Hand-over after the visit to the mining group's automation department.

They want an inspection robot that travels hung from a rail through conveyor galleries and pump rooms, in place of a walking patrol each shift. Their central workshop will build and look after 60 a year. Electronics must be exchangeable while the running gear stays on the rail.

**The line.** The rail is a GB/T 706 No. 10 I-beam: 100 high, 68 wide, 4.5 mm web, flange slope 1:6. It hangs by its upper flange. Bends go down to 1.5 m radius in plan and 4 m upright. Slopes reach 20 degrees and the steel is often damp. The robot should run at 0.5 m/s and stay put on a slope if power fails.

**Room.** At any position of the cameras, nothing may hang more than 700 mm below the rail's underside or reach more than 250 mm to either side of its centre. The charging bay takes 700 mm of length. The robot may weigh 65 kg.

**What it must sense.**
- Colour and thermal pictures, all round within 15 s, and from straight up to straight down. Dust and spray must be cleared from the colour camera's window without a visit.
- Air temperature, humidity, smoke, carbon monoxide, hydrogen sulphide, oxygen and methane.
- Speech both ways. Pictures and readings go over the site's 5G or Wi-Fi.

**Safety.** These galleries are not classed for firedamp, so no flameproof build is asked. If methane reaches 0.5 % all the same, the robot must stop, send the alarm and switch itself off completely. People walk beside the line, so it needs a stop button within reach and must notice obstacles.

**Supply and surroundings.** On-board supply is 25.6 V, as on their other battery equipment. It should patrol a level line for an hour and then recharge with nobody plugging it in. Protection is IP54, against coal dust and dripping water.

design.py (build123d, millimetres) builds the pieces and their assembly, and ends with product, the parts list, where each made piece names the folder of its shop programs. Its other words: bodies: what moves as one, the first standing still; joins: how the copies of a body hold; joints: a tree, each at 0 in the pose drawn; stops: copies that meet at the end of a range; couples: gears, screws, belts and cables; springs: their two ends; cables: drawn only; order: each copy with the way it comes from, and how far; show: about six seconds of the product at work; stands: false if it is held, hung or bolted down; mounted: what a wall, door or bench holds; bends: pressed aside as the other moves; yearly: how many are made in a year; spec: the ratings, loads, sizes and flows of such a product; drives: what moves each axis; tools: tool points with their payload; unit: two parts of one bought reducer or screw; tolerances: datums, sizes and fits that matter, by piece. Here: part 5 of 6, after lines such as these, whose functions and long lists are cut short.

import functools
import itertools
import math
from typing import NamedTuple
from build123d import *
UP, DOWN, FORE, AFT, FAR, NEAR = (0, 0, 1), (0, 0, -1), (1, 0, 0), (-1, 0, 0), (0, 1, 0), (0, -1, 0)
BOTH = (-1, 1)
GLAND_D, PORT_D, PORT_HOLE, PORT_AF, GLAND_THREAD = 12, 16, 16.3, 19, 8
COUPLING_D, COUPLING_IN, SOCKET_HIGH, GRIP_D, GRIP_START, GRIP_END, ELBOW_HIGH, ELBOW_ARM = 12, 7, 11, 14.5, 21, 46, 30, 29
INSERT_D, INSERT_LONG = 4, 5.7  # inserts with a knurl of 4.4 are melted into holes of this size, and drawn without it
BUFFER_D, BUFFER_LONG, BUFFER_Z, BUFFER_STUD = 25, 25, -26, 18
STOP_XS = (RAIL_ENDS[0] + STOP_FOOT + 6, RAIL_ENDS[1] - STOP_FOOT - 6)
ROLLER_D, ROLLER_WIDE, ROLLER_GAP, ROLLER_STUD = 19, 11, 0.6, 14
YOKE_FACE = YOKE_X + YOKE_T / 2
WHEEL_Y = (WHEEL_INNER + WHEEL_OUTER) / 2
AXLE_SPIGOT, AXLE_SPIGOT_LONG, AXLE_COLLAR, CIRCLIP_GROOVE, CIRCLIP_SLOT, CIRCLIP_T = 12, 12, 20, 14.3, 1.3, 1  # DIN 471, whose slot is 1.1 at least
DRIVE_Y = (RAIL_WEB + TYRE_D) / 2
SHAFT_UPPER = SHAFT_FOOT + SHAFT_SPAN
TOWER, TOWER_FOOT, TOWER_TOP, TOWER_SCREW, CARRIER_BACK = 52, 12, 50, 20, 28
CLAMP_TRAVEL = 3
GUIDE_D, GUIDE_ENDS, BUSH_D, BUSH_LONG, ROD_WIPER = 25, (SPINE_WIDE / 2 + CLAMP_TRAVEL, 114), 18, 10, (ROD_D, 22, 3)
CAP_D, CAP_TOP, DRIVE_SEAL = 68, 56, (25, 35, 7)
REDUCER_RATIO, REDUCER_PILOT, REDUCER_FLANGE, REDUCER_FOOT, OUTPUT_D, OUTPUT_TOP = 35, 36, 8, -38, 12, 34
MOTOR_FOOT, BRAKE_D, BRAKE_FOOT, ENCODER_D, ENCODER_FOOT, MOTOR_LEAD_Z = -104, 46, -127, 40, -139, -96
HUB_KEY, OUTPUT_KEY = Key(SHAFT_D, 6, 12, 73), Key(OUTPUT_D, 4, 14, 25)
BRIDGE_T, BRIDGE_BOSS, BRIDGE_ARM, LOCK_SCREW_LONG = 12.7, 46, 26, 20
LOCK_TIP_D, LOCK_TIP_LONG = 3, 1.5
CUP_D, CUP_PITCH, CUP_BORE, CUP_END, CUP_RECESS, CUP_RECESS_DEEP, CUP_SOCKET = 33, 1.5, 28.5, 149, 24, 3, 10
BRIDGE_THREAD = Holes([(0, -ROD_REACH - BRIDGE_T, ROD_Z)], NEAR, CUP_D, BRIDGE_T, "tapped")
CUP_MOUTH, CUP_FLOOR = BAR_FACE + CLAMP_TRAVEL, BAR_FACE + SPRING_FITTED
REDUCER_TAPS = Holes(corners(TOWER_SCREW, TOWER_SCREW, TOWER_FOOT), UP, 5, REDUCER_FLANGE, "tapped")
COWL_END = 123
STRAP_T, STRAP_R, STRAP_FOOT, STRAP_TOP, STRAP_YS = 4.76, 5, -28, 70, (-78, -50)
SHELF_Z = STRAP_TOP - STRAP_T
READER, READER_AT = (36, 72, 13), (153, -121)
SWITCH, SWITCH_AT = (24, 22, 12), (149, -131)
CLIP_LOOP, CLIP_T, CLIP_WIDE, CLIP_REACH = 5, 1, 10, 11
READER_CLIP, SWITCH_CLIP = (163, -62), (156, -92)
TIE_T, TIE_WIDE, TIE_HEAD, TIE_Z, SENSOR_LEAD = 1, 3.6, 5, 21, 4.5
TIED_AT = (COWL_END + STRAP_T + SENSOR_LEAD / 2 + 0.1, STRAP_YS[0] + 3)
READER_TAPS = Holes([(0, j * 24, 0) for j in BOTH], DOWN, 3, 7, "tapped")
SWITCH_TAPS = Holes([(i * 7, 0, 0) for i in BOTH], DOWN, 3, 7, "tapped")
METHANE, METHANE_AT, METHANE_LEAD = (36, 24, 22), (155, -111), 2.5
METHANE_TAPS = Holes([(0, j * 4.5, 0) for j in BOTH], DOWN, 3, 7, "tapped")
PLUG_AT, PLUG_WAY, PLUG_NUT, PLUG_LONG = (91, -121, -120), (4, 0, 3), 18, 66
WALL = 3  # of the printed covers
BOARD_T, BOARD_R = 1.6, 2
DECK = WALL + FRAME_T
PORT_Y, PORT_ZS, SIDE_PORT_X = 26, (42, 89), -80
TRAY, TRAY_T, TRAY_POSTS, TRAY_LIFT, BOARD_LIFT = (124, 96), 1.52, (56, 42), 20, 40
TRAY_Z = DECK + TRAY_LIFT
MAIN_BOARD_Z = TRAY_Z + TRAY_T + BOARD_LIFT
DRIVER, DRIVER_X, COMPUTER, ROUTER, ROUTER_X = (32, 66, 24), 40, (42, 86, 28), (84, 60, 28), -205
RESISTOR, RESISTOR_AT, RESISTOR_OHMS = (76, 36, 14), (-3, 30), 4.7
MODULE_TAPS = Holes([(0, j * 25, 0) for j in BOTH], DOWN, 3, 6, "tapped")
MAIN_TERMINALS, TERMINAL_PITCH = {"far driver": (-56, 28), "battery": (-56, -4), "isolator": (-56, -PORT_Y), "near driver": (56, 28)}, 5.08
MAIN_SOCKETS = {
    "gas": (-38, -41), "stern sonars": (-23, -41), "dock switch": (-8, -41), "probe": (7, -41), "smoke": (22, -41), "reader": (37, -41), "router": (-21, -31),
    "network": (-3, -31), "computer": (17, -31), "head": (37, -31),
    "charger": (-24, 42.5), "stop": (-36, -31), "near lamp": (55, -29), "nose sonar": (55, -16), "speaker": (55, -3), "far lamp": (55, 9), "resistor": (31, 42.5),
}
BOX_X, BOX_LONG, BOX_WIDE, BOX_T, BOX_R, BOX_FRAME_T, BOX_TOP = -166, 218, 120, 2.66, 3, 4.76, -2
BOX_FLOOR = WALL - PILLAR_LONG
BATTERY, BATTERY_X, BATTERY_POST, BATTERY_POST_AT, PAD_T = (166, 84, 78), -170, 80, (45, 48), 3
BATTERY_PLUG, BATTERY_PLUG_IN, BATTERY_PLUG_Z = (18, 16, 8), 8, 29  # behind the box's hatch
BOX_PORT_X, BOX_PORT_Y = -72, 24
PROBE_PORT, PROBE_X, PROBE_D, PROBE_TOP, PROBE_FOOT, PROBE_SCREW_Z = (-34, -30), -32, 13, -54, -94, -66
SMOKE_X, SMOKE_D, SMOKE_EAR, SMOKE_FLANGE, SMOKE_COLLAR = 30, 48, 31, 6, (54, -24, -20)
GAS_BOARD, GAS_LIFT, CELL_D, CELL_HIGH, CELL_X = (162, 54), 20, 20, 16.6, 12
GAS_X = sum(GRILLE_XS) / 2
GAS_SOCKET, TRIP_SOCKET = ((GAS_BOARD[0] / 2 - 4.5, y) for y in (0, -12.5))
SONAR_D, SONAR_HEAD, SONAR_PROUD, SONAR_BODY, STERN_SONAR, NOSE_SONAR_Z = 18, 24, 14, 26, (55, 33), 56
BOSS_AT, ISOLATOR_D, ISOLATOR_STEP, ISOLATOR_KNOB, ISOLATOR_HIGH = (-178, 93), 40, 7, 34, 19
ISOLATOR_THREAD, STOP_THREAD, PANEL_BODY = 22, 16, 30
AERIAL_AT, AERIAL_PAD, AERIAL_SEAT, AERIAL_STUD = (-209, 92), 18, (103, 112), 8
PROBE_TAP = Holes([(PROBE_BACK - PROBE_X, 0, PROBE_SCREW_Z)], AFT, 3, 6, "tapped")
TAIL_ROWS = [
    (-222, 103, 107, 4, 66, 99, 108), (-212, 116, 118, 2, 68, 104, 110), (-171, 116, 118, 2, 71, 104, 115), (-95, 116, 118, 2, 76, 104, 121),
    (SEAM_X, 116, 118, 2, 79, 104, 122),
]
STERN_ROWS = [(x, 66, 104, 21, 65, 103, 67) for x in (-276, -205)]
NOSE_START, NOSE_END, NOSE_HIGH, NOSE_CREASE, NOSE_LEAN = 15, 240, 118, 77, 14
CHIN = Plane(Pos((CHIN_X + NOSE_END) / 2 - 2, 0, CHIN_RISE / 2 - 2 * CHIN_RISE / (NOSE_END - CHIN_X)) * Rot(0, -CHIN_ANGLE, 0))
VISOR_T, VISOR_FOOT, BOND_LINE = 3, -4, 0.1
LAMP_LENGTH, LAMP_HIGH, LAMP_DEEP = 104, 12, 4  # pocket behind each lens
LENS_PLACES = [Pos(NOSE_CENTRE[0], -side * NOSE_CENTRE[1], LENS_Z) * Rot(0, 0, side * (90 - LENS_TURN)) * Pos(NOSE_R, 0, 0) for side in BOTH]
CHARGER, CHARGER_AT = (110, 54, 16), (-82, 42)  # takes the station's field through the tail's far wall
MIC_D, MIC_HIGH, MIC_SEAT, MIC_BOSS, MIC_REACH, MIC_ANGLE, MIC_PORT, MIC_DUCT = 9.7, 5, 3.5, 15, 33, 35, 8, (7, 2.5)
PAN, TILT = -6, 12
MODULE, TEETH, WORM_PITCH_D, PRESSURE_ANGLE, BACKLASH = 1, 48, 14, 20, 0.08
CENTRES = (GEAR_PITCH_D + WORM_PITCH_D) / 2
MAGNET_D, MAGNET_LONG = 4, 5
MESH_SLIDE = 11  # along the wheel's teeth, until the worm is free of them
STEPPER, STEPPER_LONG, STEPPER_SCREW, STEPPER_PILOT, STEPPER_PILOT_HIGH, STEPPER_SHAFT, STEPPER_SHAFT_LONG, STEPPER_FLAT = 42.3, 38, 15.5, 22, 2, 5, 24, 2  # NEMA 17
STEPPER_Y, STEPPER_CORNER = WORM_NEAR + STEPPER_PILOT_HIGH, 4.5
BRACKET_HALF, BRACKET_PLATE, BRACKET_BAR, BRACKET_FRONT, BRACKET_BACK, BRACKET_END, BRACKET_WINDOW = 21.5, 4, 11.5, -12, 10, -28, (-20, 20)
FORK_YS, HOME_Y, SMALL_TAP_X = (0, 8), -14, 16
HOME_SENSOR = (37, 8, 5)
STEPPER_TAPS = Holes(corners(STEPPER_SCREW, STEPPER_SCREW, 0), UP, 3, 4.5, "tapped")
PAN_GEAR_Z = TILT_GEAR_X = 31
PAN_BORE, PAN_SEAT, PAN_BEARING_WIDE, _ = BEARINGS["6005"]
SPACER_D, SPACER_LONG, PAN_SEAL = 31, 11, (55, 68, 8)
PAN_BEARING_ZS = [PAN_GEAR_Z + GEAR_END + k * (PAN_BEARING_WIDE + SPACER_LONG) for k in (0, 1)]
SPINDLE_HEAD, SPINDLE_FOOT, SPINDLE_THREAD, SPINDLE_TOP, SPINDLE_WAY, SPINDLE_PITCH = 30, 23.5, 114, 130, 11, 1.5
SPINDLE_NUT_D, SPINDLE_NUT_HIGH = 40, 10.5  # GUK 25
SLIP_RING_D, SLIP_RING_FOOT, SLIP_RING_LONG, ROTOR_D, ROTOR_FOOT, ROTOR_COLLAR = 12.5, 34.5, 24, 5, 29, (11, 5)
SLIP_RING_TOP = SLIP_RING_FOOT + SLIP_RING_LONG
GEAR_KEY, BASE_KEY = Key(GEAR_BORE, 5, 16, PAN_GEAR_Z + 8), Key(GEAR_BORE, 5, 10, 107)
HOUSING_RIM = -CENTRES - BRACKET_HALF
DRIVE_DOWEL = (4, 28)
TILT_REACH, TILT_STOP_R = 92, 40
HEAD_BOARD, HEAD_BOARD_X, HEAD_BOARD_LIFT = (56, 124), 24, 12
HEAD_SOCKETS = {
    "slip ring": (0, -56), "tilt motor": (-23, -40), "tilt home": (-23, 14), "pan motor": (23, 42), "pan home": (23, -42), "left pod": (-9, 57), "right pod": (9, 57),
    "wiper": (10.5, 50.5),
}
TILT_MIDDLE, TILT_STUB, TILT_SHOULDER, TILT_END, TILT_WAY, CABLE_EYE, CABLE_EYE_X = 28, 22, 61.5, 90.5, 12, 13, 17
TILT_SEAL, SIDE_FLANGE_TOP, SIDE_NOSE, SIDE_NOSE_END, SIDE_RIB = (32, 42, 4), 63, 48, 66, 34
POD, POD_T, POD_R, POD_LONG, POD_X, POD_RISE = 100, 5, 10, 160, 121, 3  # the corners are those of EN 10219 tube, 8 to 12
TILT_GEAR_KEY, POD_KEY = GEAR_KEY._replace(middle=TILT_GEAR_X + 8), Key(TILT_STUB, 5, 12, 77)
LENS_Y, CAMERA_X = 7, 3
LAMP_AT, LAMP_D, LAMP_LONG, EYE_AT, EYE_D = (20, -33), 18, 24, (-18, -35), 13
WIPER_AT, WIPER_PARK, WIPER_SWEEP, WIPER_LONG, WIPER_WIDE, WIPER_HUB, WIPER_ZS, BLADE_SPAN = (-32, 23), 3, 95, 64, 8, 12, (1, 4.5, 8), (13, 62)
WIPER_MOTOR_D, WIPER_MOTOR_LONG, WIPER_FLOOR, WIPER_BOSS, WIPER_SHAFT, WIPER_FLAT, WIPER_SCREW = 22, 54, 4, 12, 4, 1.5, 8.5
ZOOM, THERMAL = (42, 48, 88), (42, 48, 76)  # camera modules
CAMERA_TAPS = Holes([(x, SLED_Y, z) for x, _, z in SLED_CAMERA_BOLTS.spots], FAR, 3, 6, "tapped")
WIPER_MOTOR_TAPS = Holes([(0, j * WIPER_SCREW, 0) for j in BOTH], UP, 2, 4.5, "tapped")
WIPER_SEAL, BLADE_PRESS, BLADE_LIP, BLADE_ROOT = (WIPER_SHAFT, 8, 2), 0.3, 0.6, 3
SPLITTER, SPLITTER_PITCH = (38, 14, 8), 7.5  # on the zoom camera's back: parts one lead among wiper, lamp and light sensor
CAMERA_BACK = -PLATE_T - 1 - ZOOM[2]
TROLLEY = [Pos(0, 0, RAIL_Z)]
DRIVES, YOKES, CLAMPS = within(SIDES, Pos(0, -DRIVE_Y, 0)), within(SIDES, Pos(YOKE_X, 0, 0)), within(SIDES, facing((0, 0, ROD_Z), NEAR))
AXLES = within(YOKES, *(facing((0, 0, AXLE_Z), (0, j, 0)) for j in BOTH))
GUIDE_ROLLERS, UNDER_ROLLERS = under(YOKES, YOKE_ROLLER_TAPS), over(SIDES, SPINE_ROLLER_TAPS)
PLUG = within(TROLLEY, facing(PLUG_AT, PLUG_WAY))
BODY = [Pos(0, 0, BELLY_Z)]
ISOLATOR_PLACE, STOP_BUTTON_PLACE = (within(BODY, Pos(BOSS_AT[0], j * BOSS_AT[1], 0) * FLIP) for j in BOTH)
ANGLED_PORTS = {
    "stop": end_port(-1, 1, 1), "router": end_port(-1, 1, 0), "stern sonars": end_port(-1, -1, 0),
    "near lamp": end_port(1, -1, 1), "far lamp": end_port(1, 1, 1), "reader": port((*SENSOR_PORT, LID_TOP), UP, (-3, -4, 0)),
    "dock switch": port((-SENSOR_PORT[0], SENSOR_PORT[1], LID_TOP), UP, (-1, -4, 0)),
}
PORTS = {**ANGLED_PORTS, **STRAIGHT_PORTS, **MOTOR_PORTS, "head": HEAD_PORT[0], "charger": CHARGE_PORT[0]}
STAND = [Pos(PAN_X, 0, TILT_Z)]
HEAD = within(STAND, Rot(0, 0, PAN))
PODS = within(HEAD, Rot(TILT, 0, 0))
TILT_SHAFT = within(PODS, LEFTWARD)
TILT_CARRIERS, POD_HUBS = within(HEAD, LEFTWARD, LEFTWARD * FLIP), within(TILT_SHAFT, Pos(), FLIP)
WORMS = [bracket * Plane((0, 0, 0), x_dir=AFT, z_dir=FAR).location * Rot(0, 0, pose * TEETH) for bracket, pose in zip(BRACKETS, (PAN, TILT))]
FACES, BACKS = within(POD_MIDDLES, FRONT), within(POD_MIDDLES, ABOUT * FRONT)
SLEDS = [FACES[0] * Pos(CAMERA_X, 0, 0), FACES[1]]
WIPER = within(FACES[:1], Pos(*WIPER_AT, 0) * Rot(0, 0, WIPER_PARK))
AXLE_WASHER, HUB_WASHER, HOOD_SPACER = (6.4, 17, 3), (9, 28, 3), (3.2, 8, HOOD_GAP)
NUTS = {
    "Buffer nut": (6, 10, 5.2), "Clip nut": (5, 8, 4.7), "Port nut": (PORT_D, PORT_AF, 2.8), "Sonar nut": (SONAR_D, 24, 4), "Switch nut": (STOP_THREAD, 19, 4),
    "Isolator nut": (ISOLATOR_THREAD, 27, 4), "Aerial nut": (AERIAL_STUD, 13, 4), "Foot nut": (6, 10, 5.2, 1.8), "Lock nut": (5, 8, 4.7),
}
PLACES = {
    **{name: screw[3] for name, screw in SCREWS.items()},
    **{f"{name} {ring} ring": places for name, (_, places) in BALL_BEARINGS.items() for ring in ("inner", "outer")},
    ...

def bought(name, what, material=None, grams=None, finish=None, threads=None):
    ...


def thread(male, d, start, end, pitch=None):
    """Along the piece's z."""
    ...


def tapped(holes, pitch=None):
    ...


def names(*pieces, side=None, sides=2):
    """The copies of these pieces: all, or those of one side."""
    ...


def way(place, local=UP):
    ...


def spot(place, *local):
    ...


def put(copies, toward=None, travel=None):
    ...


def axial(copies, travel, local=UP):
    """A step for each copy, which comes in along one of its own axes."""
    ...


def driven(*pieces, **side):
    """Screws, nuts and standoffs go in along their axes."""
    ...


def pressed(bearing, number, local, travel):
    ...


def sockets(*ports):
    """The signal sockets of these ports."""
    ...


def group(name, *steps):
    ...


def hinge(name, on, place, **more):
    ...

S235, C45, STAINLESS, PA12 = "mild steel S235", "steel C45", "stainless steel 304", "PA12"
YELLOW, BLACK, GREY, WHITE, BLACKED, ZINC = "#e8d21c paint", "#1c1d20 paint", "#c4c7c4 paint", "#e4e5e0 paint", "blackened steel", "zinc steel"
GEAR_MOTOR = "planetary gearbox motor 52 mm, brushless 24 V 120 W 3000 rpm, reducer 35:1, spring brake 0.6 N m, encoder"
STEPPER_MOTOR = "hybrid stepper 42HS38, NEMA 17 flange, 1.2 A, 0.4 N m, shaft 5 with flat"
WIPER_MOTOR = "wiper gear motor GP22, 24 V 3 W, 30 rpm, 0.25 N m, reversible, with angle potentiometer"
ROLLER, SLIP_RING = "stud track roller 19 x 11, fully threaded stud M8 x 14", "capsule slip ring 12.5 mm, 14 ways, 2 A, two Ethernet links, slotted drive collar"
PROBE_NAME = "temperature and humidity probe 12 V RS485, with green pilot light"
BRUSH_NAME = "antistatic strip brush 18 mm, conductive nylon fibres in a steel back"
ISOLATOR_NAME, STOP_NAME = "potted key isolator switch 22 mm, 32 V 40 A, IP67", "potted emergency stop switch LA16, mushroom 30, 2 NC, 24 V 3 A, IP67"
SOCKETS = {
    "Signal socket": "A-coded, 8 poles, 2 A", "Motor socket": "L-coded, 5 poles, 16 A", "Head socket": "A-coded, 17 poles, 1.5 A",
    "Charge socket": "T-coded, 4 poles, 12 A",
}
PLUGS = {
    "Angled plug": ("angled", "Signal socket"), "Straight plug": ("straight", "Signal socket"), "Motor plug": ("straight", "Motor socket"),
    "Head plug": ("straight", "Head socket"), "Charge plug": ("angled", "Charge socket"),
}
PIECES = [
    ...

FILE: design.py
    *(
        bought(name, f"lock nut M{NUTS[name][0]} x {pitch}", "brass C360", grams, "nickel", [thread(False, NUTS[name][0], 0, NUTS[name][2], pitch)])
        for name, pitch, grams in (("Port nut", 1.5, 3), ("Sonar nut", 1, 8), ("Switch nut", 1, 4), ("Isolator nut", 1, 8))
    ),
    bought("Lock screw", f"soft-point socket cap screw M5 x {LOCK_SCREW_LONG}, with acetal tip", C45, 4, ZINC, [thread(True, 5, 0, LOCK_TIP_LONG - LOCK_SCREW_LONG)]),
    bought("Spindle nut", "self-locking shaft nut GUK M25 x 1.5, nylon insert", C45, 45, ZINC, [thread(False, PAN_BORE, 0, SPINDLE_NUT_HIGH, SPINDLE_PITCH)]),
    bought("Yoke dowel", "ISO2338 6x20"), bought("Cover dowel", "ISO2338 4x10"), bought("Drive dowel", "ISO2338 {}x{}".format(*DRIVE_DOWEL)),
    *(bought(name, "knurled heat-set insert M3 x 5.7", "brass C360", 0.3, threads=[thread(False, 3, INSERT_LONG, 0)]) for name in ("Roof insert", "Speaker insert")),
    bought("Home magnet", f"MAGNET {MAGNET_D}x{MAGNET_LONG}"),
    bought("Axle washer", "heavy washer DIN 7349 M6", S235, 4.6, ZINC), bought("Hub washer", "extra large washer ISO 7094 M8", S235, 13, ZINC),
    bought("Hood spacer", "plain spacer {} x {} x {}".format(*HOOD_SPACER), STAINLESS, 0.7),
    bought("Worm shim", "bearing shim 15 x 19, from a set of 0.1 to 0.5", "spring steel", 0.25),
    *(
        bought(name, f"parallel key DIN 6885 A {key.width} x {key.width} x {key.length}", C45, round(key.width**2 * key.length / 135))
        for name, key in (("Hub key", HUB_KEY), ("Gear key", GEAR_KEY), ("Base key", BASE_KEY), ("Pod key", POD_KEY))
    ),
    *(
        bought(name, "radial shaft seal {} x {} x {}, NBR".format(*size), "rubber NBR", grams, "black rubber")
        for name, size, grams in (("Drive seal", DRIVE_SEAL, 6), ("Pan seal", PAN_SEAL, 16), ("Tilt seal", TILT_SEAL, 2), ("Wiper seal", WIPER_SEAL, 0.2))
    ),
    bought("Smoke seal", "O-ring 20 x 2, NBR", "rubber NBR", 0.3, "black rubber"), bought("Lid seal", "O-ring 200 x 2, NBR", "rubber NBR", 2.4, "black rubber"),
    bought("Pod seal", "O-ring 108 x 2, NBR", "rubber NBR", 1.3, "black rubber"),
    bought("Circlip", "shaft circlip DIN 471 15 x 1, for a groove of 14.3", "spring steel", 0.7, ZINC),
    bought("Pod circlip", "shaft circlip DIN 471 22 x 1.2, for a groove of 21", "spring steel", 1.6, BLACKED),
    bought("Carrier bush", "wrapped PTFE-lined bush 16 x 18 x 10", S235, 4, "phosphor bronze"),
    bought("Rod wiper", "rod wiper seal {} x {} x {}, NBR".format(*ROD_WIPER), "rubber NBR", 1, "black rubber"),
    bought("Roof cord", "EPDM sponge O-ring cord 4 mm, spliced to a ring", "rubber EPDM", 6, "black rubber"),
    bought("Earth brush", BRUSH_NAME, STAINLESS, 8), bought("Brush tuft", BRUSH_NAME, "PA6", 0.08, "black plastic"),
    bought("Cable tie", "cable tie 3.6 x 140", "PA6", 0.5, "black plastic"),

    bought("Roller stud", ROLLER, "bearing steel 100Cr6", 13, threads=[thread(True, 8, 0, -ROLLER_STUD)]), bought("Roller ring", ROLLER, "bearing steel 100Cr6", 16),
    bought("Buffer", "rubber buffer 25 x 25, stud M6", "rubber", 22, "black rubber", [thread(True, 6, 0, -BUFFER_STUD)]),
    bought("Position tag", "on-metal RFID disc tag 50 mm, 13.56 MHz", "ABS", 7, "black plastic"),
    bought("Reducer case", GEAR_MOTOR, C45, 520, BLACKED, tapped(REDUCER_TAPS)), bought("Reducer output", GEAR_MOTOR, C45, 260),
    bought("Motor stator", GEAR_MOTOR, S235, 520, BLACK),
    bought("Motor rotor", GEAR_MOTOR, C45, 170), bought("Motor brake", GEAR_MOTOR, S235, 200, BLACKED), bought("Motor encoder", GEAR_MOTOR, "ABS", 25, "black plastic"),
    bought("Tag reader", "RFID reader 12 V 1.5 W, RS485, IP67", "PBT-GF30", 60, "#2fb59b plastic", tapped(READER_TAPS)),
    bought("Dock switch", "magnetic proximity switch 12 V, IP67", STAINLESS, 35, threads=tapped(SWITCH_TAPS)),
    bought("Methane head", "infrared methane sensor head 0 to 5 %, 12 V, 4 to 20 mA, sintered side inlet, IP65", "aluminium 6063-T6", 45, threads=tapped(METHANE_TAPS)),
    bought("Cable clip", "P-clip 5 mm, for M5", STAINLESS, 3), bought("Plug nut", "M12 cable socket, 5 poles, 4 A, metal shell", "brass C360", 14, "nickel"),
    bought("Plug grip", "M12 cable plug, 5 poles, 4 A, moulded grip", "TPU", 8, "#1d1b3a plastic"),
    *(
        bought(name, f"cable gland M{d} x 1.5 with O-ring, nickel-plated brass, {grip} mm, IP68", "brass C360", grams, "nickel", [thread(True, d, 0, -GLAND_THREAD)])
        for name, d, grip, grams in (("Wall gland", PORT_D, "5 to 9", 25), ("Floor gland", GLAND_D, "3 to 6.5", 15))
    ),
    *(
        bought(
            name, f"M12 panel socket with leads, {poles}, stem M16 x 1.5 with O-ring, IP67", "brass C360", 18, "nickel",
            [thread(True, PORT_D, 0, -GLAND_THREAD), thread(False, COUPLING_D, SOCKET_HIGH, SOCKET_HIGH - COUPLING_IN, 1)],
        )
        for name, poles in SOCKETS.items()
    ),
    *(
        bought(
            name, f"slim M12 cable plug with crimp contacts, {form}, {SOCKETS[socket]}, IP67", "PA6", 14, "black plastic",
            [thread(True, COUPLING_D, SOCKET_HIGH, SOCKET_HIGH - COUPLING_IN, 1)],
        )
        for name, (form, socket) in PLUGS.items()
    ),
    bought("Motor driver", "brushless servo driver 24 V, 8 A, 16 A peak, CAN, own input for brake and torque-off", "aluminium 6063-T6", 90, BLACK, tapped(MODULE_TAPS)),
    bought("Computer", "embedded computer 12 V 8 W with Ethernet switch, CAN, RS485 and audio", "aluminium 6063-T6", 160, "aluminium 6063-T6", tapped(MODULE_TAPS)),
    bought("Braking resistor", f"aluminium-clad power resistor with leads, {RESISTOR_OHMS} ohm, 150 W on a plate", "aluminium 6063-T6", 90),
    bought("Router", "5G and Wi-Fi router 12 V 5 W, IP67", S235, 220, BLACK),
    bought("Aerial", "paddle aerial 5G and Wi-Fi, bulkhead stud M8", "ABS", 45, "#2a2b2e plastic", [thread(True, AERIAL_STUD, 0, -15)]),
    bought("Battery", "potted LiFePO4 battery 25.6 V 8 Ah, 30 A, manager with latching trip input, fuse holder and XT60 socket", "ABS V0", 1950, "#24405e plastic"),
    bought("Main fuse", "blade fuse ISO 8820-3, 32 V 25 A, under a sealing cap", "PA6", 3, "white plastic"),
    bought("Battery plug", "keyed plug XT60, right-angled, 30 A", "PA6", 6, "yellow plastic"),
    bought("Charge receiver", "potted inductive charge receiver for LiFePO4, 29.2 V 3 A", "ABS V0", 230, "black plastic"),
    bought("Breather", "membrane vent plug M16 x 1.5 with O-ring, IP68", "PA6", 4, "black plastic", [thread(True, PORT_D, 0, -GLAND_THREAD)]),
    bought("Gas cell", "gas sensor cell, 4-series, 20 mm (CH4, CO, H2S, O2)", "ABS", 8, "#b0b2b4 plastic"),
    bought("Cell socket", "gold-plated spring receptacle for a 1.5 mm pin, board hole 2.5", "brass C360", 0.1),
    bought("Status lamp", "LED strip module 12 V 1 W, red and green", "PC", 3, "white plastic"),
    bought("Speaker", "weatherproof Mylar speaker 50 mm, 8 ohm 3 W", S235, 36, BLACK),
    bought("Microphone", f"waterproof electret microphone capsule {MIC_D} x {MIC_HIGH}, with screened lead, IP67", "aluminium 1050-H14", 1, BLACK),
    bought("Sonar", "ultrasonic distance sensor M18 x 1, 12 V, RS485, IP67", "PBT-GF30", 30, "#1f4fb0 plastic", [thread(True, SONAR_D, 0, -SONAR_BODY, 1)]),
    bought("Isolator", ISOLATOR_NAME, "PA6-GF30", 70, "black plastic", [thread(True, ISOLATOR_THREAD, 0, -10, 1)]),
    bought("Isolator key", ISOLATOR_NAME, "PA6-GF30", 4, "black plastic"),
    bought("Stop button", STOP_NAME, "PA6", 14, "black plastic", [thread(True, STOP_THREAD, 0, -10, 1)]), bought("Stop mushroom", STOP_NAME, "PA6", 8, "red plastic"),
    bought("Smoke sensor", "photoelectric smoke sensor 12 V, RS485", "ABS V0", 130, "black plastic"),
    bought("Climate probe", PROBE_NAME, "PA6", 12, "black plastic", tapped(PROBE_TAP)), bought("Probe light", PROBE_NAME, "PC", 1, "#2fe08a plastic"),
    bought("Stepper", STEPPER_MOTOR, S235, 170, BLACK, tapped(STEPPER_TAPS)), bought("Stepper rotor", STEPPER_MOTOR, C45, 50),
    bought("Home sensor", "flat Hall switch 5 V", "PA6", 3, "black plastic"), bought("Slip ring", SLIP_RING, "PC", 8, "black plastic"),
    bought("Slip ring rotor", SLIP_RING, "PC", 2, "black plastic"),
    bought("Zoom camera", "zoom camera module 2560 x 1440, 32x, Ethernet, 12 V 4 W", "aluminium A380", 300, BLACK, tapped(CAMERA_TAPS)),
    bought("Thermal camera", "thermal camera module 640 x 512, Ethernet, 12 V 2 W", "aluminium A380", 190, BLACK, tapped(CAMERA_TAPS)),
    bought("Window", "toughened glass disc 50 x 5", "glass", 25, "#1b1d24 plastic"),
    bought("Germanium window", "coated germanium window 38 x 2.4", "glass", 15, "#15161c plastic"),
    bought("Lamp", "white LED spot lamp 18 mm, 12 V 3 W", "aluminium 6061-T6", 14, "#fffbe0 plastic"),
    bought("Light sensor", "light sensor 13 mm, 5 V", "PC", 4, "#4a4d52 plastic"),
    bought("Lead splitter", "splitter block, JST PH sockets, 1 in and 3 out", "PA6", 5, "white plastic"),
    bought("Wiper motor", WIPER_MOTOR, S235, 78, threads=tapped(WIPER_MOTOR_TAPS)), bought("Wiper shaft", WIPER_MOTOR, C45, 2),
    bought("Wiper blade", "wiper rubber strip with a thin lip, cut to 49", "rubber EPDM", 1, "black rubber"),
]
pieces = {name: entry for piece in PIECES for name, entry in piece.items()}
pieces["Clamp cup"]["threads"] = [thread(True, CUP_D, CUP_MOUTH, CUP_END, CUP_PITCH)]
pieces["Clamp bridge"]["threads"] = tapped(BRIDGE_THREAD, CUP_PITCH)
pieces["Pan spindle"]["threads"] = [thread(True, PAN_BORE, SPINDLE_TOP, SPINDLE_THREAD, SPINDLE_PITCH)]
pieces["Cable tie"]["flexible"] = pieces["Brush tuft"]["flexible"] = pieces["Cell socket"]["flexible"] = True

SIDE_NAMES, AXIS_NAMES = ("near", "far"), ("pan", "tilt")
GEAR_MOTOR_PARTS = ("Reducer case", "Reducer output", "Motor stator", "Motor rotor", "Motor brake", "Motor encoder")
bodies = {
    "rail": names("Rail", "End stop", "Stop screw", "Buffer", "Buffer nut", "Tag arm", "Tag arm screw", "Position tag", "Tag screw"),
    **{f"load wheel {k + 1}": names("Load wheel", "Wheel outer ring", side=k, sides=4) for k in range(4)},
    **{f"roller {k + 1}": [ring] for k, ring in enumerate(names("Roller ring"))},
    **{
        f"{side} clamp": names(
            "Drive carrier", "Guide sleeve", "Carrier bush", "Rod wiper", "Drive outer ring", "Drive spacer", "Bearing cap", "Drive seal", "Tower screw",
            "Reducer case", "Motor stator", "Motor brake", "Motor encoder", "Pressure bar", "Bar screw", side=k,
        )
        for k, side in enumerate(SIDE_NAMES)
    },
    **{
        f"{side} wheel": names("Drive shaft", "Drive inner ring", "Seal sleeve", "Hub key", "Wheel hub", "Tyre", "Hub washer", "Hub screw", "Reducer output", side=k)
        for k, side in enumerate(SIDE_NAMES)
    },
    **{f"{side} rotor": names("Motor rotor", side=k) for k, side in enumerate(SIDE_NAMES)},
    "isolator": names("Isolator key"),
    "stop": names("Stop mushroom"),
    "pan": names(
        "Head housing", "Pan neck", "Neck screw", "Pan outer ring", "Slip ring rotor", "Rotor fork", "Fork screw", "Worm bracket", "Worm shim", "Worm outer ring",
        "Stepper", "Stepper screw", "Home sensor", "Home sensor screw", "Pan drive screw", "Tilt drive screw", "Drive dowel", "Tilt stop screw",
        "Tilt carrier", "Tilt outer ring", "Tilt seal", "Carrier screw", "Head cover", "Cover dowel", "Cover screw", "Head standoff", "Head standoff screw", "Head board",
        "Head board screw",
    ),
    **{f"{axis} worm": names("Worm", "Worm inner ring", "Worm screw", "Stepper rotor", side=k) for k, axis in enumerate(AXIS_NAMES)},
    "tilt": names("Worm wheel", "Gear key", "Home magnet", side=1) + names(
        "Tilt shaft", "Tilt inner ring", "Pod hub", "Pod key", "Pod set screw", "Pod hub screw", "Pod tube", "Pod screw", "Pod seal", "Pod back", "Hood", "Hood spacer",
        "Hood screw", "Camera sled", "Sled screw", "Camera screw", "Pod circlip", "Pod stop screw", "Lead splitter",
        "Camera face", "Zoom camera", "Window", "Lamp", "Light sensor", "Wiper motor", "Wiper motor screw", "Wiper seal", "Thermal face", "Thermal camera",
        "Germanium window", "Purge screw",
    ),
    "wiper": names("Wiper shaft", "Wiper arm", "Wiper blade", "Wiper screw"),
}
bodies["carriage"] = [copy for copy in names(*PLACES) if not any(copy in body for body in bodies.values())]

TRAVEL = [STOP_XS[0] + BUFFER_LONG + YOKE_FACE, STOP_XS[1] - BUFFER_LONG - YOKE_FACE]
TILT_RANGE = [-TILT_REACH - TILT, TILT_REACH - TILT]
joints = [
    {"name": "travel", "type": "slide", "on": "rail", "moves": "carriage", "at": spot(TROLLEY[0]), "axis": FORE, "range": TRAVEL},
    *(hinge(f"load wheel {k + 1}", "carriage", axle * Pos(0, 0, WHEEL_Y)) for k, axle in enumerate(AXLES)),
    *(hinge(f"roller {k + 1}", "carriage", roller * Pos(0, 0, ROLLER_WIDE / 2)) for k, roller in enumerate(PLACES["Roller ring"])),
    # On a bend, and as the tyres wear, the clamp slides also follow the web inward, as far as the spine; their range counts outward only
    *(
        {
            "name": f"{side} clamp", "type": "slide", "on": "carriage", "moves": f"{side} clamp", "at": spot(clamp, 0, 0, DRIVE_Y), "axis": way(clamp),
            "range": [0, CLAMP_TRAVEL],
        }
        for side, clamp in zip(SIDE_NAMES, CLAMPS)
    ),
    *(
        hinge(f"{side} {part}", f"{side} clamp", drive * Pos(0, 0, z)) for side, drive in zip(SIDE_NAMES, DRIVES)
        for part, z in (("wheel", SHAFT_UPPER), ("rotor", REDUCER_FOOT))
    ),
    # The key turns outward, away from the box.
    hinge("isolator", "carriage", ISOLATOR_PLACE[0], range=[-90, 0], holds_by=["Isolator key-1", "Isolator-1"]),
    {
        "name": "stop", "type": "slide", "on": "carriage", "moves": "stop", "at": spot(STOP_BUTTON_PLACE[0]), "axis": UP, "range": [0, 4],
        "holds_by": ["Stop mushroom-1", "Stop button-1"],
    },
    # The slip ring lets the head turn without end; the range is one turn of it
    hinge("pan", "carriage", STAND[0] * Pos(0, 0, PAN_BEARING_ZS[1]), range=[-180, 180]),
    {**hinge("tilt", "pan", HEAD[0], range=TILT_RANGE), "axis": way(HEAD[0], FORE)},
    *(hinge(f"{axis} worm", "pan", worm) for axis, worm in zip(AXIS_NAMES, WORMS)),
    hinge("wiper", "tilt", WIPER[0], range=[0, WIPER_SWEEP]),
]


def run(d, *legs):
    """A cable past these corners, each rounded to a little over three diameters. A leg is a body, a frame, and corners in that frame."""
    path = [(body, Vector(spot(frame, *corner))) for body, frame, *bends in legs for corner in bends]
    ways = [(b - a).normalized() for (_, a), (_, b) in zip(path, path[1:])]
    through = [(*path[0], ways[0])]
    for (body, corner), before, after in zip(path[1:], ways, ways[1:]):
        radius, half = 3.2 * d, math.radians(before.get_angle(after)) / 2
        lead = radius * math.tan(half)
        through += [(body, corner - before * lead, before), (body, corner + after * lead, after)] if lead > 0.01 else [(body, corner, after)]
        if half > math.radians(50):  # the crown of a loop
            through.insert(-1, (body, corner + (after - before).normalized() * radius * (1 / math.cos(half) - 1), (before + after).normalized()))
    return {"d": d, "finish": "black rubber", "through": [*through, (*path[-1], ways[-1])]}


def in_body(*bends):
    return ("carriage", BODY[0], *bends)


def from_socket(name, z):
    """Up out of one of the main board's sockets."""
    return [(*MAIN_SOCKETS[name], MAIN_BOARD_Z + BOARD_T), (*MAIN_SOCKETS[name], z)]


def from_terminal(name, x, offset=0, rise=3):
    """Out of one of the main board's terminal blocks, over the board's end."""
    at_x, y = MAIN_TERMINALS[name]
    return [(end, y + offset, MAIN_BOARD_Z + BOARD_T + rise) for end in (at_x, x)]


def from_driver(x, y, z):
    """Out of the motor driver on this side of the case, and up."""
    return [(math.copysign(DRIVER_FACE, x), y, DRIVER_Z), (x, y, DRIVER_Z), (x, y, z)]


def to_port(name, depth):
    """The leg by which a lead inside the case reaches a socket's tail."""
    return ("carriage", PORTS[name], (0, 0, -depth), (0, 0, 0))


def from_plug(name, length):
    """The leg by which a lead leaves its plug."""
    ends = [(ELBOW_ARM + s, 0, ELBOW_HIGH) if name in (*ANGLED_PORTS, "charger") else (0, 0, GRIP_END + s) for s in (0, length)]
    return ("carriage", PORTS[name], *ends)


def to_head_socket(name, z):
    x, y = HEAD_SOCKETS[name]
    return [(HEAD_BOARD_X + x, y, z), (HEAD_BOARD_X + x, y, HOUSING_RIM + HEAD_BOARD_LIFT + BOARD_T)]


DRIVER_FACE, DRIVER_Z, UNDER_TRAY = DRIVER_X + DRIVER[0] / 2, TRAY_Z + DRIVER[2] / 2, DECK + 13
COMPUTER_Z = TRAY_Z + TRAY_T + (DRIVER[2] + COMPUTER[2]) / 2 + 0.3  # its leads pass over the driver
STERN_BACK, CLIP_RISE = STERN_ROWS[0][0] + SONAR_BODY, CLIP_LOOP / 2 + CLIP_T + 0.1
BATTERY_END, BATTERY_SOCKET_Z = BATTERY_X + BATTERY[0] / 2, WALL - BATTERY_POST + BATTERY_PLUG_Z
PLUG_CORE_X, PLUG_CORE_Z = BATTERY_END + 6, BATTERY_SOCKET_Z + BATTERY_PLUG[2] / 2
GAS_SOCKET_X, GAS_SOCKET_Z = BOX_X + GAS_X + GAS_SOCKET[0], BOX_FLOOR + GAS_LIFT + BOARD_T
PLUG_TURN, SPLITTER_TOP, SHAFT_LEAD_Y = -45, CAMERA_BACK - SPLITTER[2], 3.2
RESISTOR_END, RESISTOR_Z = RESISTOR_AT[0] + RESISTOR[0] / 2, DECK + RESISTOR[2] / 2
# The lid's six leads lie in loops over the main board, so that it can be held this high while they are plugged
LID_LIFT = 150
LID_LEADS = {  # diameter, corners, and the depth under the lid's top at which each turns up into its socket
    "near motor": (6, [*from_driver(82, 9, 107), (41, 60, 111), (19, -4, 105)], 40),
    "far motor": (6, [*from_driver(-81, 15, 92), (3, -10, 100), (-21, 51, 102)], 29),
    "near encoder": (4, [*from_driver(95, 19, 73), (30, -3, 113), (-93, 47, 81)], 12),
    "far encoder": (4, [*from_driver(-70, 8, 77), (-17, 44, 113), (-6, -21, 102)], 33),
    "reader": (SENSOR_LEAD, [*from_socket("reader", 102), (33, 1, 106), (95, 69, 85)], 16),
    "dock switch": (SENSOR_LEAD, [*from_socket("dock switch", 111), (-55, 20, 103), (-101, 63, 99)], 16),
}
cables = [
    # through glands
    *(
        run(
            4,
            in_body(
                *from_terminal("battery", -92, j * TERMINAL_PITCH / 2), (-92, j * BOX_PORT_Y, 54), (BOX_PORT_X, j * BOX_PORT_Y, 26), (BOX_PORT_X, j * BOX_PORT_Y, -24),
                *((PLUG_CORE_X, j * BATTERY_PLUG[1] / 4, PLUG_CORE_Z + z) for z in (8.5, 0)),
            ),
        )
        for j in BOTH
    ),
    run(
        9,
        in_body(
            *from_terminal("isolator", -64, rise=5), *((x, -PORT_Y, PORT_ZS[1]) for x in (-90, -155)), *((BOSS_AT[0], -BOSS_AT[1], z) for z in (76, PANEL_BODY)),
        ),
    ),
    run(4, in_body(*from_socket("gas", 98), (-68, 3, 101), (-68, 3, 62), (BOX_PORT_X, 0, 30), (BOX_PORT_X, 0, -40), (GAS_SOCKET_X, 0, -62), (GAS_SOCKET_X, 0, GAS_SOCKET_Z))),
    run(3, in_body(*((GAS_SOCKET_X, -TRIP_SOCKET[1], z) for z in (GAS_SOCKET_Z, BATTERY_SOCKET_Z - 7)), (BATTERY_END, -TRIP_SOCKET[1], BATTERY_SOCKET_Z - 7))),
    run(
        3.5,
        in_body(
            *from_socket("probe", 109), (-97, -44, 109), (-92, -44, UNDER_TRAY), (-60, -31, UNDER_TRAY), (*PROBE_PORT, UNDER_TRAY), (*PROBE_PORT, -27), (PROBE_X, 0, -42),
            (PROBE_X, 0, PROBE_TOP),
        ),
    ),
    # inside the case
    run(3.5, in_body(*from_socket("smoke", 99), (70, -45, 99), (72, -42, UNDER_TRAY), (SMOKE_X, 0, UNDER_TRAY), (SMOKE_X, 0, DECK + 1))),
    *(
        run(4.2, in_body(*from_socket(name, z), (x, y, z), (x, y, COMPUTER_Z), (COMPUTER[0] / 2, y, COMPUTER_Z)))
        for name, x, y, z in (("computer", 70, -22, 91), ("network", 70, -17, 99))
    ),
    run(4, in_body(*from_socket("charger", 95)), to_port("charger", 31)),
    run(4, in_body(*from_socket("stop", 102), (-66, PORT_Y, 102)), to_port("stop", 16)),
    run(4, in_body(*from_socket("stern sonars", 103), (-84, -40, 103)), to_port("stern sonars", 20)),
    run(4.5, in_body(*from_socket("router", 107), (-92, PORT_Y + 12, 107)), to_port("router", 22)),
    run(3.5, in_body(*from_socket("nose sonar", 93), (84, -PORT_Y - 6, 93)), to_port("nose sonar", 20)),
    run(3.5, in_body(*from_socket("speaker", 96), (88, PORT_Y, 96)), to_port("speaker", 20)),
    run(2, in_body(*((x, 15, COMPUTER_Z) for x in (COMPUTER[0] / 2, 74))), to_port("speaker", 16)),
    *(run(3.5, in_body(*from_socket(f"{side} lamp", PORT_ZS[1])), to_port(f"{side} lamp", 18)) for side in SIDE_NAMES),
    *(run(d, in_body(*bends), to_port(name, depth)) for name, (d, bends, depth) in LID_LEADS.items()),
    run(4, in_body(*from_socket("resistor", 103), *((66, 48, z) for z in (103, RESISTOR_Z)), *((x, RESISTOR_AT[1], RESISTOR_Z) for x in (55, RESISTOR_END)))),
    run(6, in_body(*from_socket("head", 106), (60, 3, 106)), to_port("head", 106 - WALL)),
    # tail
    run(4, from_plug("charger", 17), in_body(*((-126, y, CHARGER_AT[1]) for y in (80, TAIL_ROWS[-1][2] - WALL - CHARGER[2])))),
    run(4, from_plug("stop", 17), in_body((*BOSS_AT, 80), (*BOSS_AT, PANEL_BODY))),
    run(4.5, from_plug("router", 16), in_body(*((ROUTER_X + 25, y, 30) for y in (70, ROUTER[1] / 2)))),
    run(4, from_plug("stern sonars", 16), in_body(*((x, -STERN_SONAR[0] - 3, STERN_SONAR[1]) for x in (-200, STERN_BACK)))),
    run(
        4,
        in_body(
            *(
                (x, j * y, z) for j in BOTH
                for x, y, z in [(STERN_BACK, STERN_SONAR[0] - 3, STERN_SONAR[1]), (-228, STERN_SONAR[0] - 3, STERN_SONAR[1]), (-224, 26, 50)][::-j]
            )
        ),
    ),
    *(run(3, in_body((AERIAL_AT[0], j * ROUTER[1] / 2, 24), (AERIAL_AT[0], j * AERIAL_AT[1], 24), (AERIAL_AT[0], j * AERIAL_AT[1], AERIAL_SEAT[1] - 15))) for j in BOTH),
    # nose: these leads lie in loops, so that it can stand 80 forward while they are plugged
    run(3.5, from_plug("nose sonar", 14), in_body((168, -PORT_Y, 100), (190, 0, 100), *((x, 0, NOSE_SONAR_Z) for x in (190, NOSE_END + VISOR_T - SONAR_BODY)))),
    run(3.5, from_plug("speaker", 14), in_body((168, PORT_Y, 80), (150, 0, 80)), ("carriage", BODY[0] * CHIN.location, (-44, 0, 16), (-12.5, 0, 16))),
    run(2, from_plug("speaker", 20), in_body((174, PORT_Y, 96), (140, PORT_Y, 96), (140, 8, 90)), ("carriage", PLACES["Microphone"][0], (0, 0, 30), (0, 0, MIC_HIGH))),
    *(
        run(
            3.5, from_plug(f"{side} lamp", 13), in_body((80, j * 70, 84), (80, j * 70, 24), (104, j * 66, 24)),
            ("carriage", BODY[0] * lens, (-24, 0, 0), (BOND_LINE - LAMP_DEEP, 0, 0)),
        )
        for side, j, lens in zip(SIDE_NAMES, BOTH, LENS_PLACES)
    ),
    # trolley
    run(
        SENSOR_LEAD, from_plug("reader", 40), ("carriage", PLUG[0], *((0, 0, z) for z in (PLUG_TURN, 0, PLUG_NUT, PLUG_LONG, PLUG_LONG + 32))),
        (
            "carriage", TROLLEY[0], *((*TIED_AT, TIE_Z + z) for z in (-12, 18)),
            *((READER_CLIP[0] - CLIP_REACH, y, z) for y, z in ((-30, 42), (-30, STRAP_TOP + CLIP_RISE), (READER_AT[1] + READER[1] / 2, STRAP_TOP + CLIP_RISE))),
        ),
    ),
    run(
        SENSOR_LEAD, from_plug("dock switch", 44), in_body((-136, -96, 210)),
        (
            "carriage", TROLLEY[0], *((-TIED_AT[0], TIED_AT[1], TIE_Z + z) for z in (-24, 10)),
            *((CLIP_REACH - SWITCH_CLIP[0], y, SHELF_Z - CLIP_RISE) for y in (-68, SWITCH_AT[1] + SWITCH[1] / 2)),
        ),
    ),
    run(
        METHANE_LEAD, from_plug("dock switch", 30), in_body((-132, -89, 210)),
        (
            "carriage", TROLLEY[0], *((-COWL_END - STRAP_T - METHANE_LEAD / 2 - 0.1, TIED_AT[1] + 3.65, TIE_Z + z) for z in (-24, 13)), (-138, -42, 49),
            *((12 - METHANE_AT[0], y, STRAP_TOP + 7) for y in (-42, METHANE_AT[1] + METHANE[1] / 2)),
        ),
    ),
    # head: its board's leads lie in loops, so that the cover can hang below while they are plugged
    run(6, from_plug("head", 10), ("carriage", STAND[0], (0, 0, SPINDLE_TOP + 10), (0, 0, SLIP_RING_TOP))),
    run(3.5, ("pan", HEAD[0], (0, 0, ROTOR_FOOT), (0, 0, 17.6), (0, -30, 17.6), (0, -42, 42), *to_head_socket("slip ring", 42))),
    run(
        3,
        (
            "pan", HEAD[0], *((x, STEPPER_Y + STEPPER_LONG - 6, PAN_GEAR_Z) for x in (CENTRES - STEPPER / 2, -20)), (-20, 66, 7), *to_head_socket("pan motor", 7),
        ),
    ),
    run(3, ("pan", HEAD[0], *((-TILT_GEAR_X, 6 - STEPPER_Y - STEPPER_LONG, z) for z in (STEPPER / 2 - CENTRES, 36)), (-10, -46, 36), *to_head_socket("tilt motor", -10))),
    run(2, ("pan", HEAD[0], (42, HOME_Y - HOME_SENSOR[1] / 2, 17), (42, -36, 17), (47, -40, 40), (47, -64, 40), *to_head_socket("pan home", -15))),
    run(2, ("pan", HEAD[0], *((x, -HOME_Y, -24) for x in (BRACKET_BAR + HOME_SENSOR[2] - TILT_GEAR_X, -6)), (-8, 48, -24), (-8, 48, -6), *to_head_socket("tilt home", -20))),
    *(
        run(
            3.5, *pod_legs, ("tilt", PODS[0], (x, i * SHAFT_LEAD_Y, 0), (CABLE_EYE_X, i * SHAFT_LEAD_Y, 0), (CABLE_EYE_X, i * SHAFT_LEAD_Y, -27)),
            ("pan", HEAD[0], (CABLE_EYE_X + 5 * i, 31, -28), (CABLE_EYE_X + 7 * i, 28, 2), *to_head_socket(socket, 2)),
        )
        for i, x, socket, *pod_legs in (
            (-1, CAMERA_X + ZOOM[0] / 2 - POD_X, "left pod"), (1, POD_X - THERMAL[0] / 2, "right pod"),
            (
                0, -TILT_END - 4.5, "wiper",
                ("tilt", SLEDS[0], *((0, LENS_Y, SPLITTER_TOP - z) for z in (0, 14)), (POD_X - TILT_END - 4.5 - CAMERA_X, -POD_RISE, SPLITTER_TOP - 14)),
            ),
        )
    ),
    *(
        run(3, ("tilt", FACES[0], (*at, -back), (*at, SPLITTER_TOP - 24)), ("tilt", SLEDS[0], *((k * SPLITTER_PITCH, LENS_Y, SPLITTER_TOP - z) for z in (24, 0))))
        for at, back, k in ((LAMP_AT, LAMP_LONG, 1), (EYE_AT, LAMP_LONG, -2), (WIPER_AT, WIPER_FLOOR + WIPER_MOTOR_LONG, -1))
    ),
]
for side, i, drive in zip(SIDE_NAMES, (1, -1), DRIVES):
    cables += [
        run(5, in_body(*from_terminal(f"{side} driver", i * 77), *((i * x, MAIN_TERMINALS[f"{side} driver"][1], DRIVER_Z) for x in (77, DRIVER_FACE)))),
        run(6, from_plug(f"{side} motor", 28), (f"{side} clamp", drive, (56, 8, MOTOR_LEAD_Z), (TOWER / 2 - 0.3, 0, MOTOR_LEAD_Z))),
        run(4, from_plug(f"{side} encoder", 20), (f"{side} clamp", drive, (40, 0, ENCODER_FOOT + 6), (ENCODER_D / 2, 0, ENCODER_FOOT + 6))),
        run(
            2.5,
            in_body(
                *(
                    (i * x, 20, z)
                    for x, z in ((10, TRAY_Z + TRAY_T + COMPUTER[2]), (10, MAIN_BOARD_Z - 3.5), (DRIVER_X, MAIN_BOARD_Z - 3.5), (DRIVER_X, TRAY_Z + TRAY_T + DRIVER[2]))
                )
            ),
        ),
        run(2.5, (f"{side} clamp", drive, (-BRAKE_D / 2, 0, BRAKE_FOOT + 8), (-38, 0, BRAKE_FOOT + 8), (-38, 0, MOTOR_LEAD_Z), (0.2 - TOWER / 2, 0, MOTOR_LEAD_Z))),
    ]

TAIL_PORTS, NOSE_PORTS = ("router", "stern sonars", "stop"), ("near lamp", "far lamp", "nose sonar", "speaker")
TROLLEY_PORTS = ("reader", "dock switch", "near encoder", "far encoder")
order = [
    group(
        "frame", put("Frame plate-1"), put("Case wall-1", UP, 10), put("Case wall-2", UP, 110), put("Case flange-1", UP, 10),
        *axial(names("Wall gland", "Breather", "Charge socket") + sockets(*TAIL_PORTS, *NOSE_PORTS), 10), *driven("Port nut", "Tray standoff"),
        put("Braking resistor-1", UP, 110), *driven("Resistor screw"),
    ),
    group("tray", put("Tray-1"), put(names("Motor driver", "Computer"), UP, 10), *driven("Module screw")),
    group(
        "tail", put("Tail shell-1"), *axial(["Sonar-1", "Sonar-2", *names("Aerial")], 30), put(names("Isolator", "Isolator key"), DOWN, 35),
        put(names("Stop button", "Stop mushroom"), DOWN, 35), *axial(["Sonar nut-1", "Sonar nut-2", *names("Switch nut")], 30), *driven("Aerial nut"),
        {"put": ["Isolator nut-1"], "path": [(0, 0, PANEL_BODY), (0, BOSS_AT[1], 0), (0, 0, 100)]},
        *axial(["Charge receiver-1"], 20), *axial(names("Roof insert"), 8), put(names("Seam gasket"), FORE, 5), put("Box gasket-1", DOWN, 5),
    ),
    group(
        "nose", put("Nose shell-1"), put("Visor-1", FORE, 230), *axial(names("Status lamp"), 10, FORE), *axial(names("Status lens"), 10, FORE),
        *axial(names("Microphone"), 8), *axial(["Sonar-3", "Sonar nut-3"], 30),
        *axial(names("Speaker insert"), 8), *axial(names("Speaker"), 10), *axial(names("Speaker grille"), 10), *driven("Speaker screw"),
    ),
    group("lid", put("Case lid-1"), *axial(sockets(*TROLLEY_PORTS) + names("Motor socket"), 10)),
    group("hanger", put("Hanger foot-1"), put("Hanger-1", UP, 15)),
    group("post", put("Post tube-1"), put("Post top-1", UP, 10), put("Post foot-1", DOWN, 10)),
    group("probe", put("Probe bracket-1"), put(names("Climate probe", "Probe light"), FORE, 20), *driven("Probe screw")),
    group("smoke sensor", put("Smoke sensor-1"), put("Smoke seal-1", UP, 14)),
    group("cradle", put("Battery cradle-1"), put("Battery-1", UP, 25), put("Main fuse-1", FORE, 12)),
    group("gas", put("Gas board-1"), put(names("Cell socket"), DOWN, 8), put(names("Gas cell"), DOWN, 10)),
    group(
        "box", put("Box wrap-1"), put("Box end-1", AFT, 10), put("Box frame-1", FORE, 10), put(names("Gas standoff"), UP, 10), put(names("Gas grille"), DOWN, 10),
        *driven("Grille rim screw", "Grille screw"), put(names("Cell pad"), UP, 12),
        put("@gas", UP, 120), *driven("Gas board screw"),
    ),
]
for k, axle in enumerate(AXLES):
    order.append(group(
        f"load wheel {k + 1}", put(f"Load wheel-{k + 1}"), pressed("Wheel", 2 * k + 1, DOWN, 15), pressed("Wheel", 2 * k + 2, UP, 15),
        put(f"Wheel axle-{k + 1}", way(axle), 30), put(f"Circlip-{k + 1}", way(axle, DOWN), 5),
    ))

for k, side in enumerate(SIDE_NAMES):
    n, outward = k + 1, way(CLAMPS[k])
    order += [
        group(
            f"yoke {n}", put(f"Yoke-{n}"), *(put([f"Roller stud-{j}", f"Roller ring-{j}"], UP, 20) for j in (2 * n - 1, 2 * n)),
            *({"put": [f"@load wheel {j + 1}"], "path": [way(AXLES[j], (0, 0, -AXLE_SPIGOT_LONG - 1)), (0, 0, 90)]} for j in (2 * k, 2 * k + 1)),
            *axial(names("Axle washer", side=k), 5), *driven("Axle screw", side=k),
            put(names("Earth brush", "Brush tuft", side=k), way(YOKES[k], FORE), 5), *driven("Brush screw", side=k),
        ),
        group(
            f"{side} shaft", put(f"Drive shaft-{n}"), pressed("Drive", 2 * n - 1, DOWN, 15), put(f"Drive spacer-{n}", UP, 55), pressed("Drive", 2 * n, UP, 50),
            put(f"Seal sleeve-{n}", UP, 35),
        ),
        group(f"{side} cap", put(f"Bearing cap-{n}"), put(f"Drive seal-{n}", UP, 10)),
        group(f"lock {n}", put(f"Lock screw-{n}"), put(f"Lock nut-{n}", DOWN, LOCK_SCREW_LONG)),
        group(f"{side} wheel", put(f"Wheel hub-{n}"), put(f"Tyre-{n}", UP, 30)),
        group(
            f"{side} drive", put(f"Drive carrier-{n}"), *axial(names("Guide sleeve", side=k), 70), *axial(names("Carrier bush", "Rod wiper", side=k), 20),
            put(f"@{side} shaft", UP, 40), put(f"@{side} cap", UP, 35), put(names(*GEAR_MOTOR_PARTS, side=k), DOWN, 90),
            *driven("Tower screw", side=k), *axial([f"Hub key-{n}"], 10, FORE), put(f"@{side} wheel", UP, 30), put(f"Hub washer-{n}", UP, 5),
            *driven("Hub screw", side=k), put(f"Pressure bar-{n}", outward, 10), *driven("Bar screw", side=k),
        ),
        group(f"{AXIS_NAMES[k]} worm", put(f"Worm-{n}"), pressed("Worm", 2 * n - 1, DOWN, 8), pressed("Worm", 2 * n, UP, 8)),
        group(
            f"{AXIS_NAMES[k]} drive", put(f"Worm bracket-{n}"), put(f"Worm shim-{n}", way(WORMS[k]), 60), put(f"@{AXIS_NAMES[k]} worm", way(WORMS[k]), 60),
            put(names("Stepper", "Stepper rotor", side=k), way(WORMS[k]), 30),
            *driven("Stepper screw", "Worm screw", side=k), *axial([f"Home sensor-{n}"], 10), *driven("Home sensor screw", side=k),
        ),
        group(f"{AXIS_NAMES[k]} gear", put(f"Worm wheel-{n}"), *axial([f"Home magnet-{n}"], 6)),
        group(f"carrier {n}", put(f"Tilt carrier-{n}"), pressed("Tilt", n, DOWN, 10), *axial([f"Tilt seal-{n}"], 6)),
        group(
            f"pod {n}", put(f"Pod tube-{n}"), {"put": [f"Pod hub-{n}"], "path": [way(POD_HUBS[k], (0, 0, 15)), way(PODS[0], (0, 115, 0))]},
            *driven("Pod hub screw", "Pod stop screw", side=k),
        ),
        group(f"sled {n}", put(f"Camera sled-{n}"), put(("Zoom camera-1", "Thermal camera-1")[k], way(SLEDS[k], NEAR), 10), *driven("Camera screw", side=k)),
        group(f"back {n}", put(f"Pod back-{n}"), *axial([f"Pod seal-{n + 2}"], 6, DOWN)),
    ]
order += [
    group(
        "face 1", put("Camera face-1"), *axial(["Pod seal-1"], 6, DOWN), *axial(["Window-1"], 8), *axial(["Lamp-1", "Light sensor-1"], 15, DOWN),
        put(names("Wiper motor", "Wiper shaft"), way(FACES[0], DOWN), 25), *driven("Wiper motor screw"), *axial(["Wiper seal-1"], 12),
        put("@sled 1", way(FACES[0], DOWN), 60), *driven("Sled screw", side=0), *axial(["Lead splitter-1"], 5),
    ),
    group(
        "face 2", put("Thermal face-1"), *axial(["Pod seal-2", "Germanium window-1"], 6, DOWN), put("@sled 2", way(FACES[1], DOWN), 10),
        *driven("Sled screw", side=1), *driven("Purge screw"),
    ),
    group("wiper", put("Wiper arm-1"), *axial(["Wiper blade-1"], 6, DOWN)),
    group("spindle", put("Pan spindle-1"), put(names("Slip ring", "Slip ring rotor"), DOWN, 40), put("Gear key-1", FORE, 10), put("@pan gear", UP, 110)),
    group(
        "neck", put("Pan neck-1"), pressed("Pan", 1, DOWN, 15), put("Pan spacer-1", UP, 30), pressed("Pan", 2, UP, 15), put("@spindle", DOWN, 80),
        put("Pan spacer-2", UP, 45), put("Base key-1", FORE, 10),
    ),
    group("base", put("Pan base-1"), put("Pan seal-1", DOWN, 10)),
    group("tilt shaft", put("Tilt shaft-1"), *axial(["Gear key-2"], 10, FORE), put("@tilt gear", way(TILT_SHAFT[0]), 65)),
    group(
        "cover", put("Head cover-1"), put(names("Head standoff"), UP, 10), *driven("Head standoff screw"),
        put("Head board-1", UP, 40), *driven("Head board screw"),
    ),
    group(
        "head", put("Head housing-1"), put("@neck", UP, 50), *driven("Neck screw"),
        # The pan drive rises straight through the mouth, and its worm slides into mesh along the wheel's teeth.
        {"put": ["@pan drive"], "path": [way(HEAD[0], (0, -MESH_SLIDE * MODULE / WORM_PITCH_D, -MESH_SLIDE)), way(HEAD[0], (0, 2, 0)), (0, 0, -100)]},
        *axial(names("Drive dowel", side=0), 30), *driven("Pan drive screw"), put("Rotor fork-1", DOWN, 90), *driven("Fork screw"),
        put("@base", UP, 57), put("Spindle nut-1", UP, 14), put("@tilt shaft", way(TILT_SHAFT[0]), 160),
        *(put(f"@carrier {k + 1}", way(place), 35) for k, place in enumerate(TILT_CARRIERS)), *driven("Carrier screw", "Tilt stop screw"),
        put("@tilt drive", DOWN, 50), *axial(names("Drive dowel", side=1), 30), *driven("Tilt drive screw"),
        *axial(names("Cover dowel"), 10), put("@cover", DOWN, 60), *driven("Cover screw"), *axial(names("Pod key"), 10, FORE),
        *(put(f"@pod {k + 1}", way(place), 30) for k, place in enumerate(POD_HUBS)), *axial(names("Pod circlip"), 6), *driven("Pod set screw"),
        *(put(f"@face {k + 1}", way(place), 110) for k, place in enumerate(FACES)), *(put(f"@back {k + 1}", way(place), 15) for k, place in enumerate(BACKS)),
        *driven("Pod screw"),
        *axial(names("Hood spacer"), 5), *axial(names("Hood"), 45), *driven("Hood screw"), put("@wiper", way(WIPER[0]), 12), *driven("Wiper screw"),
    ),
    group(
        "trolley", put("Spine-1"), *axial(names("Guide rod"), 140), *driven("Rod screw"),
        *(put([f"Roller stud-{j + 5}", f"Roller ring-{j + 5}"], way(place), 20) for j, place in enumerate(UNDER_ROLLERS)),
        *axial(names("Yoke dowel"), 12), put("@yoke 1", FORE, 40), put("@yoke 2", AFT, 40), *driven("Yoke screw"),
    ),
    group("reader", put("Reader bracket-1"), put(["Tag reader-1", "Cable clip-1"], UP, 10), *driven("Reader screw"), *driven("Clip screw", "Clip nut", side=0)),
    group(
        "dock switch", put("Switch bracket-1"), put(["Dock switch-1", "Cable clip-2"], DOWN, 10), *driven("Dock switch screw"), *driven("Clip screw", "Clip nut", side=1),
        put("Methane head-1", UP, 10), *driven("Methane head screw"),
    ),
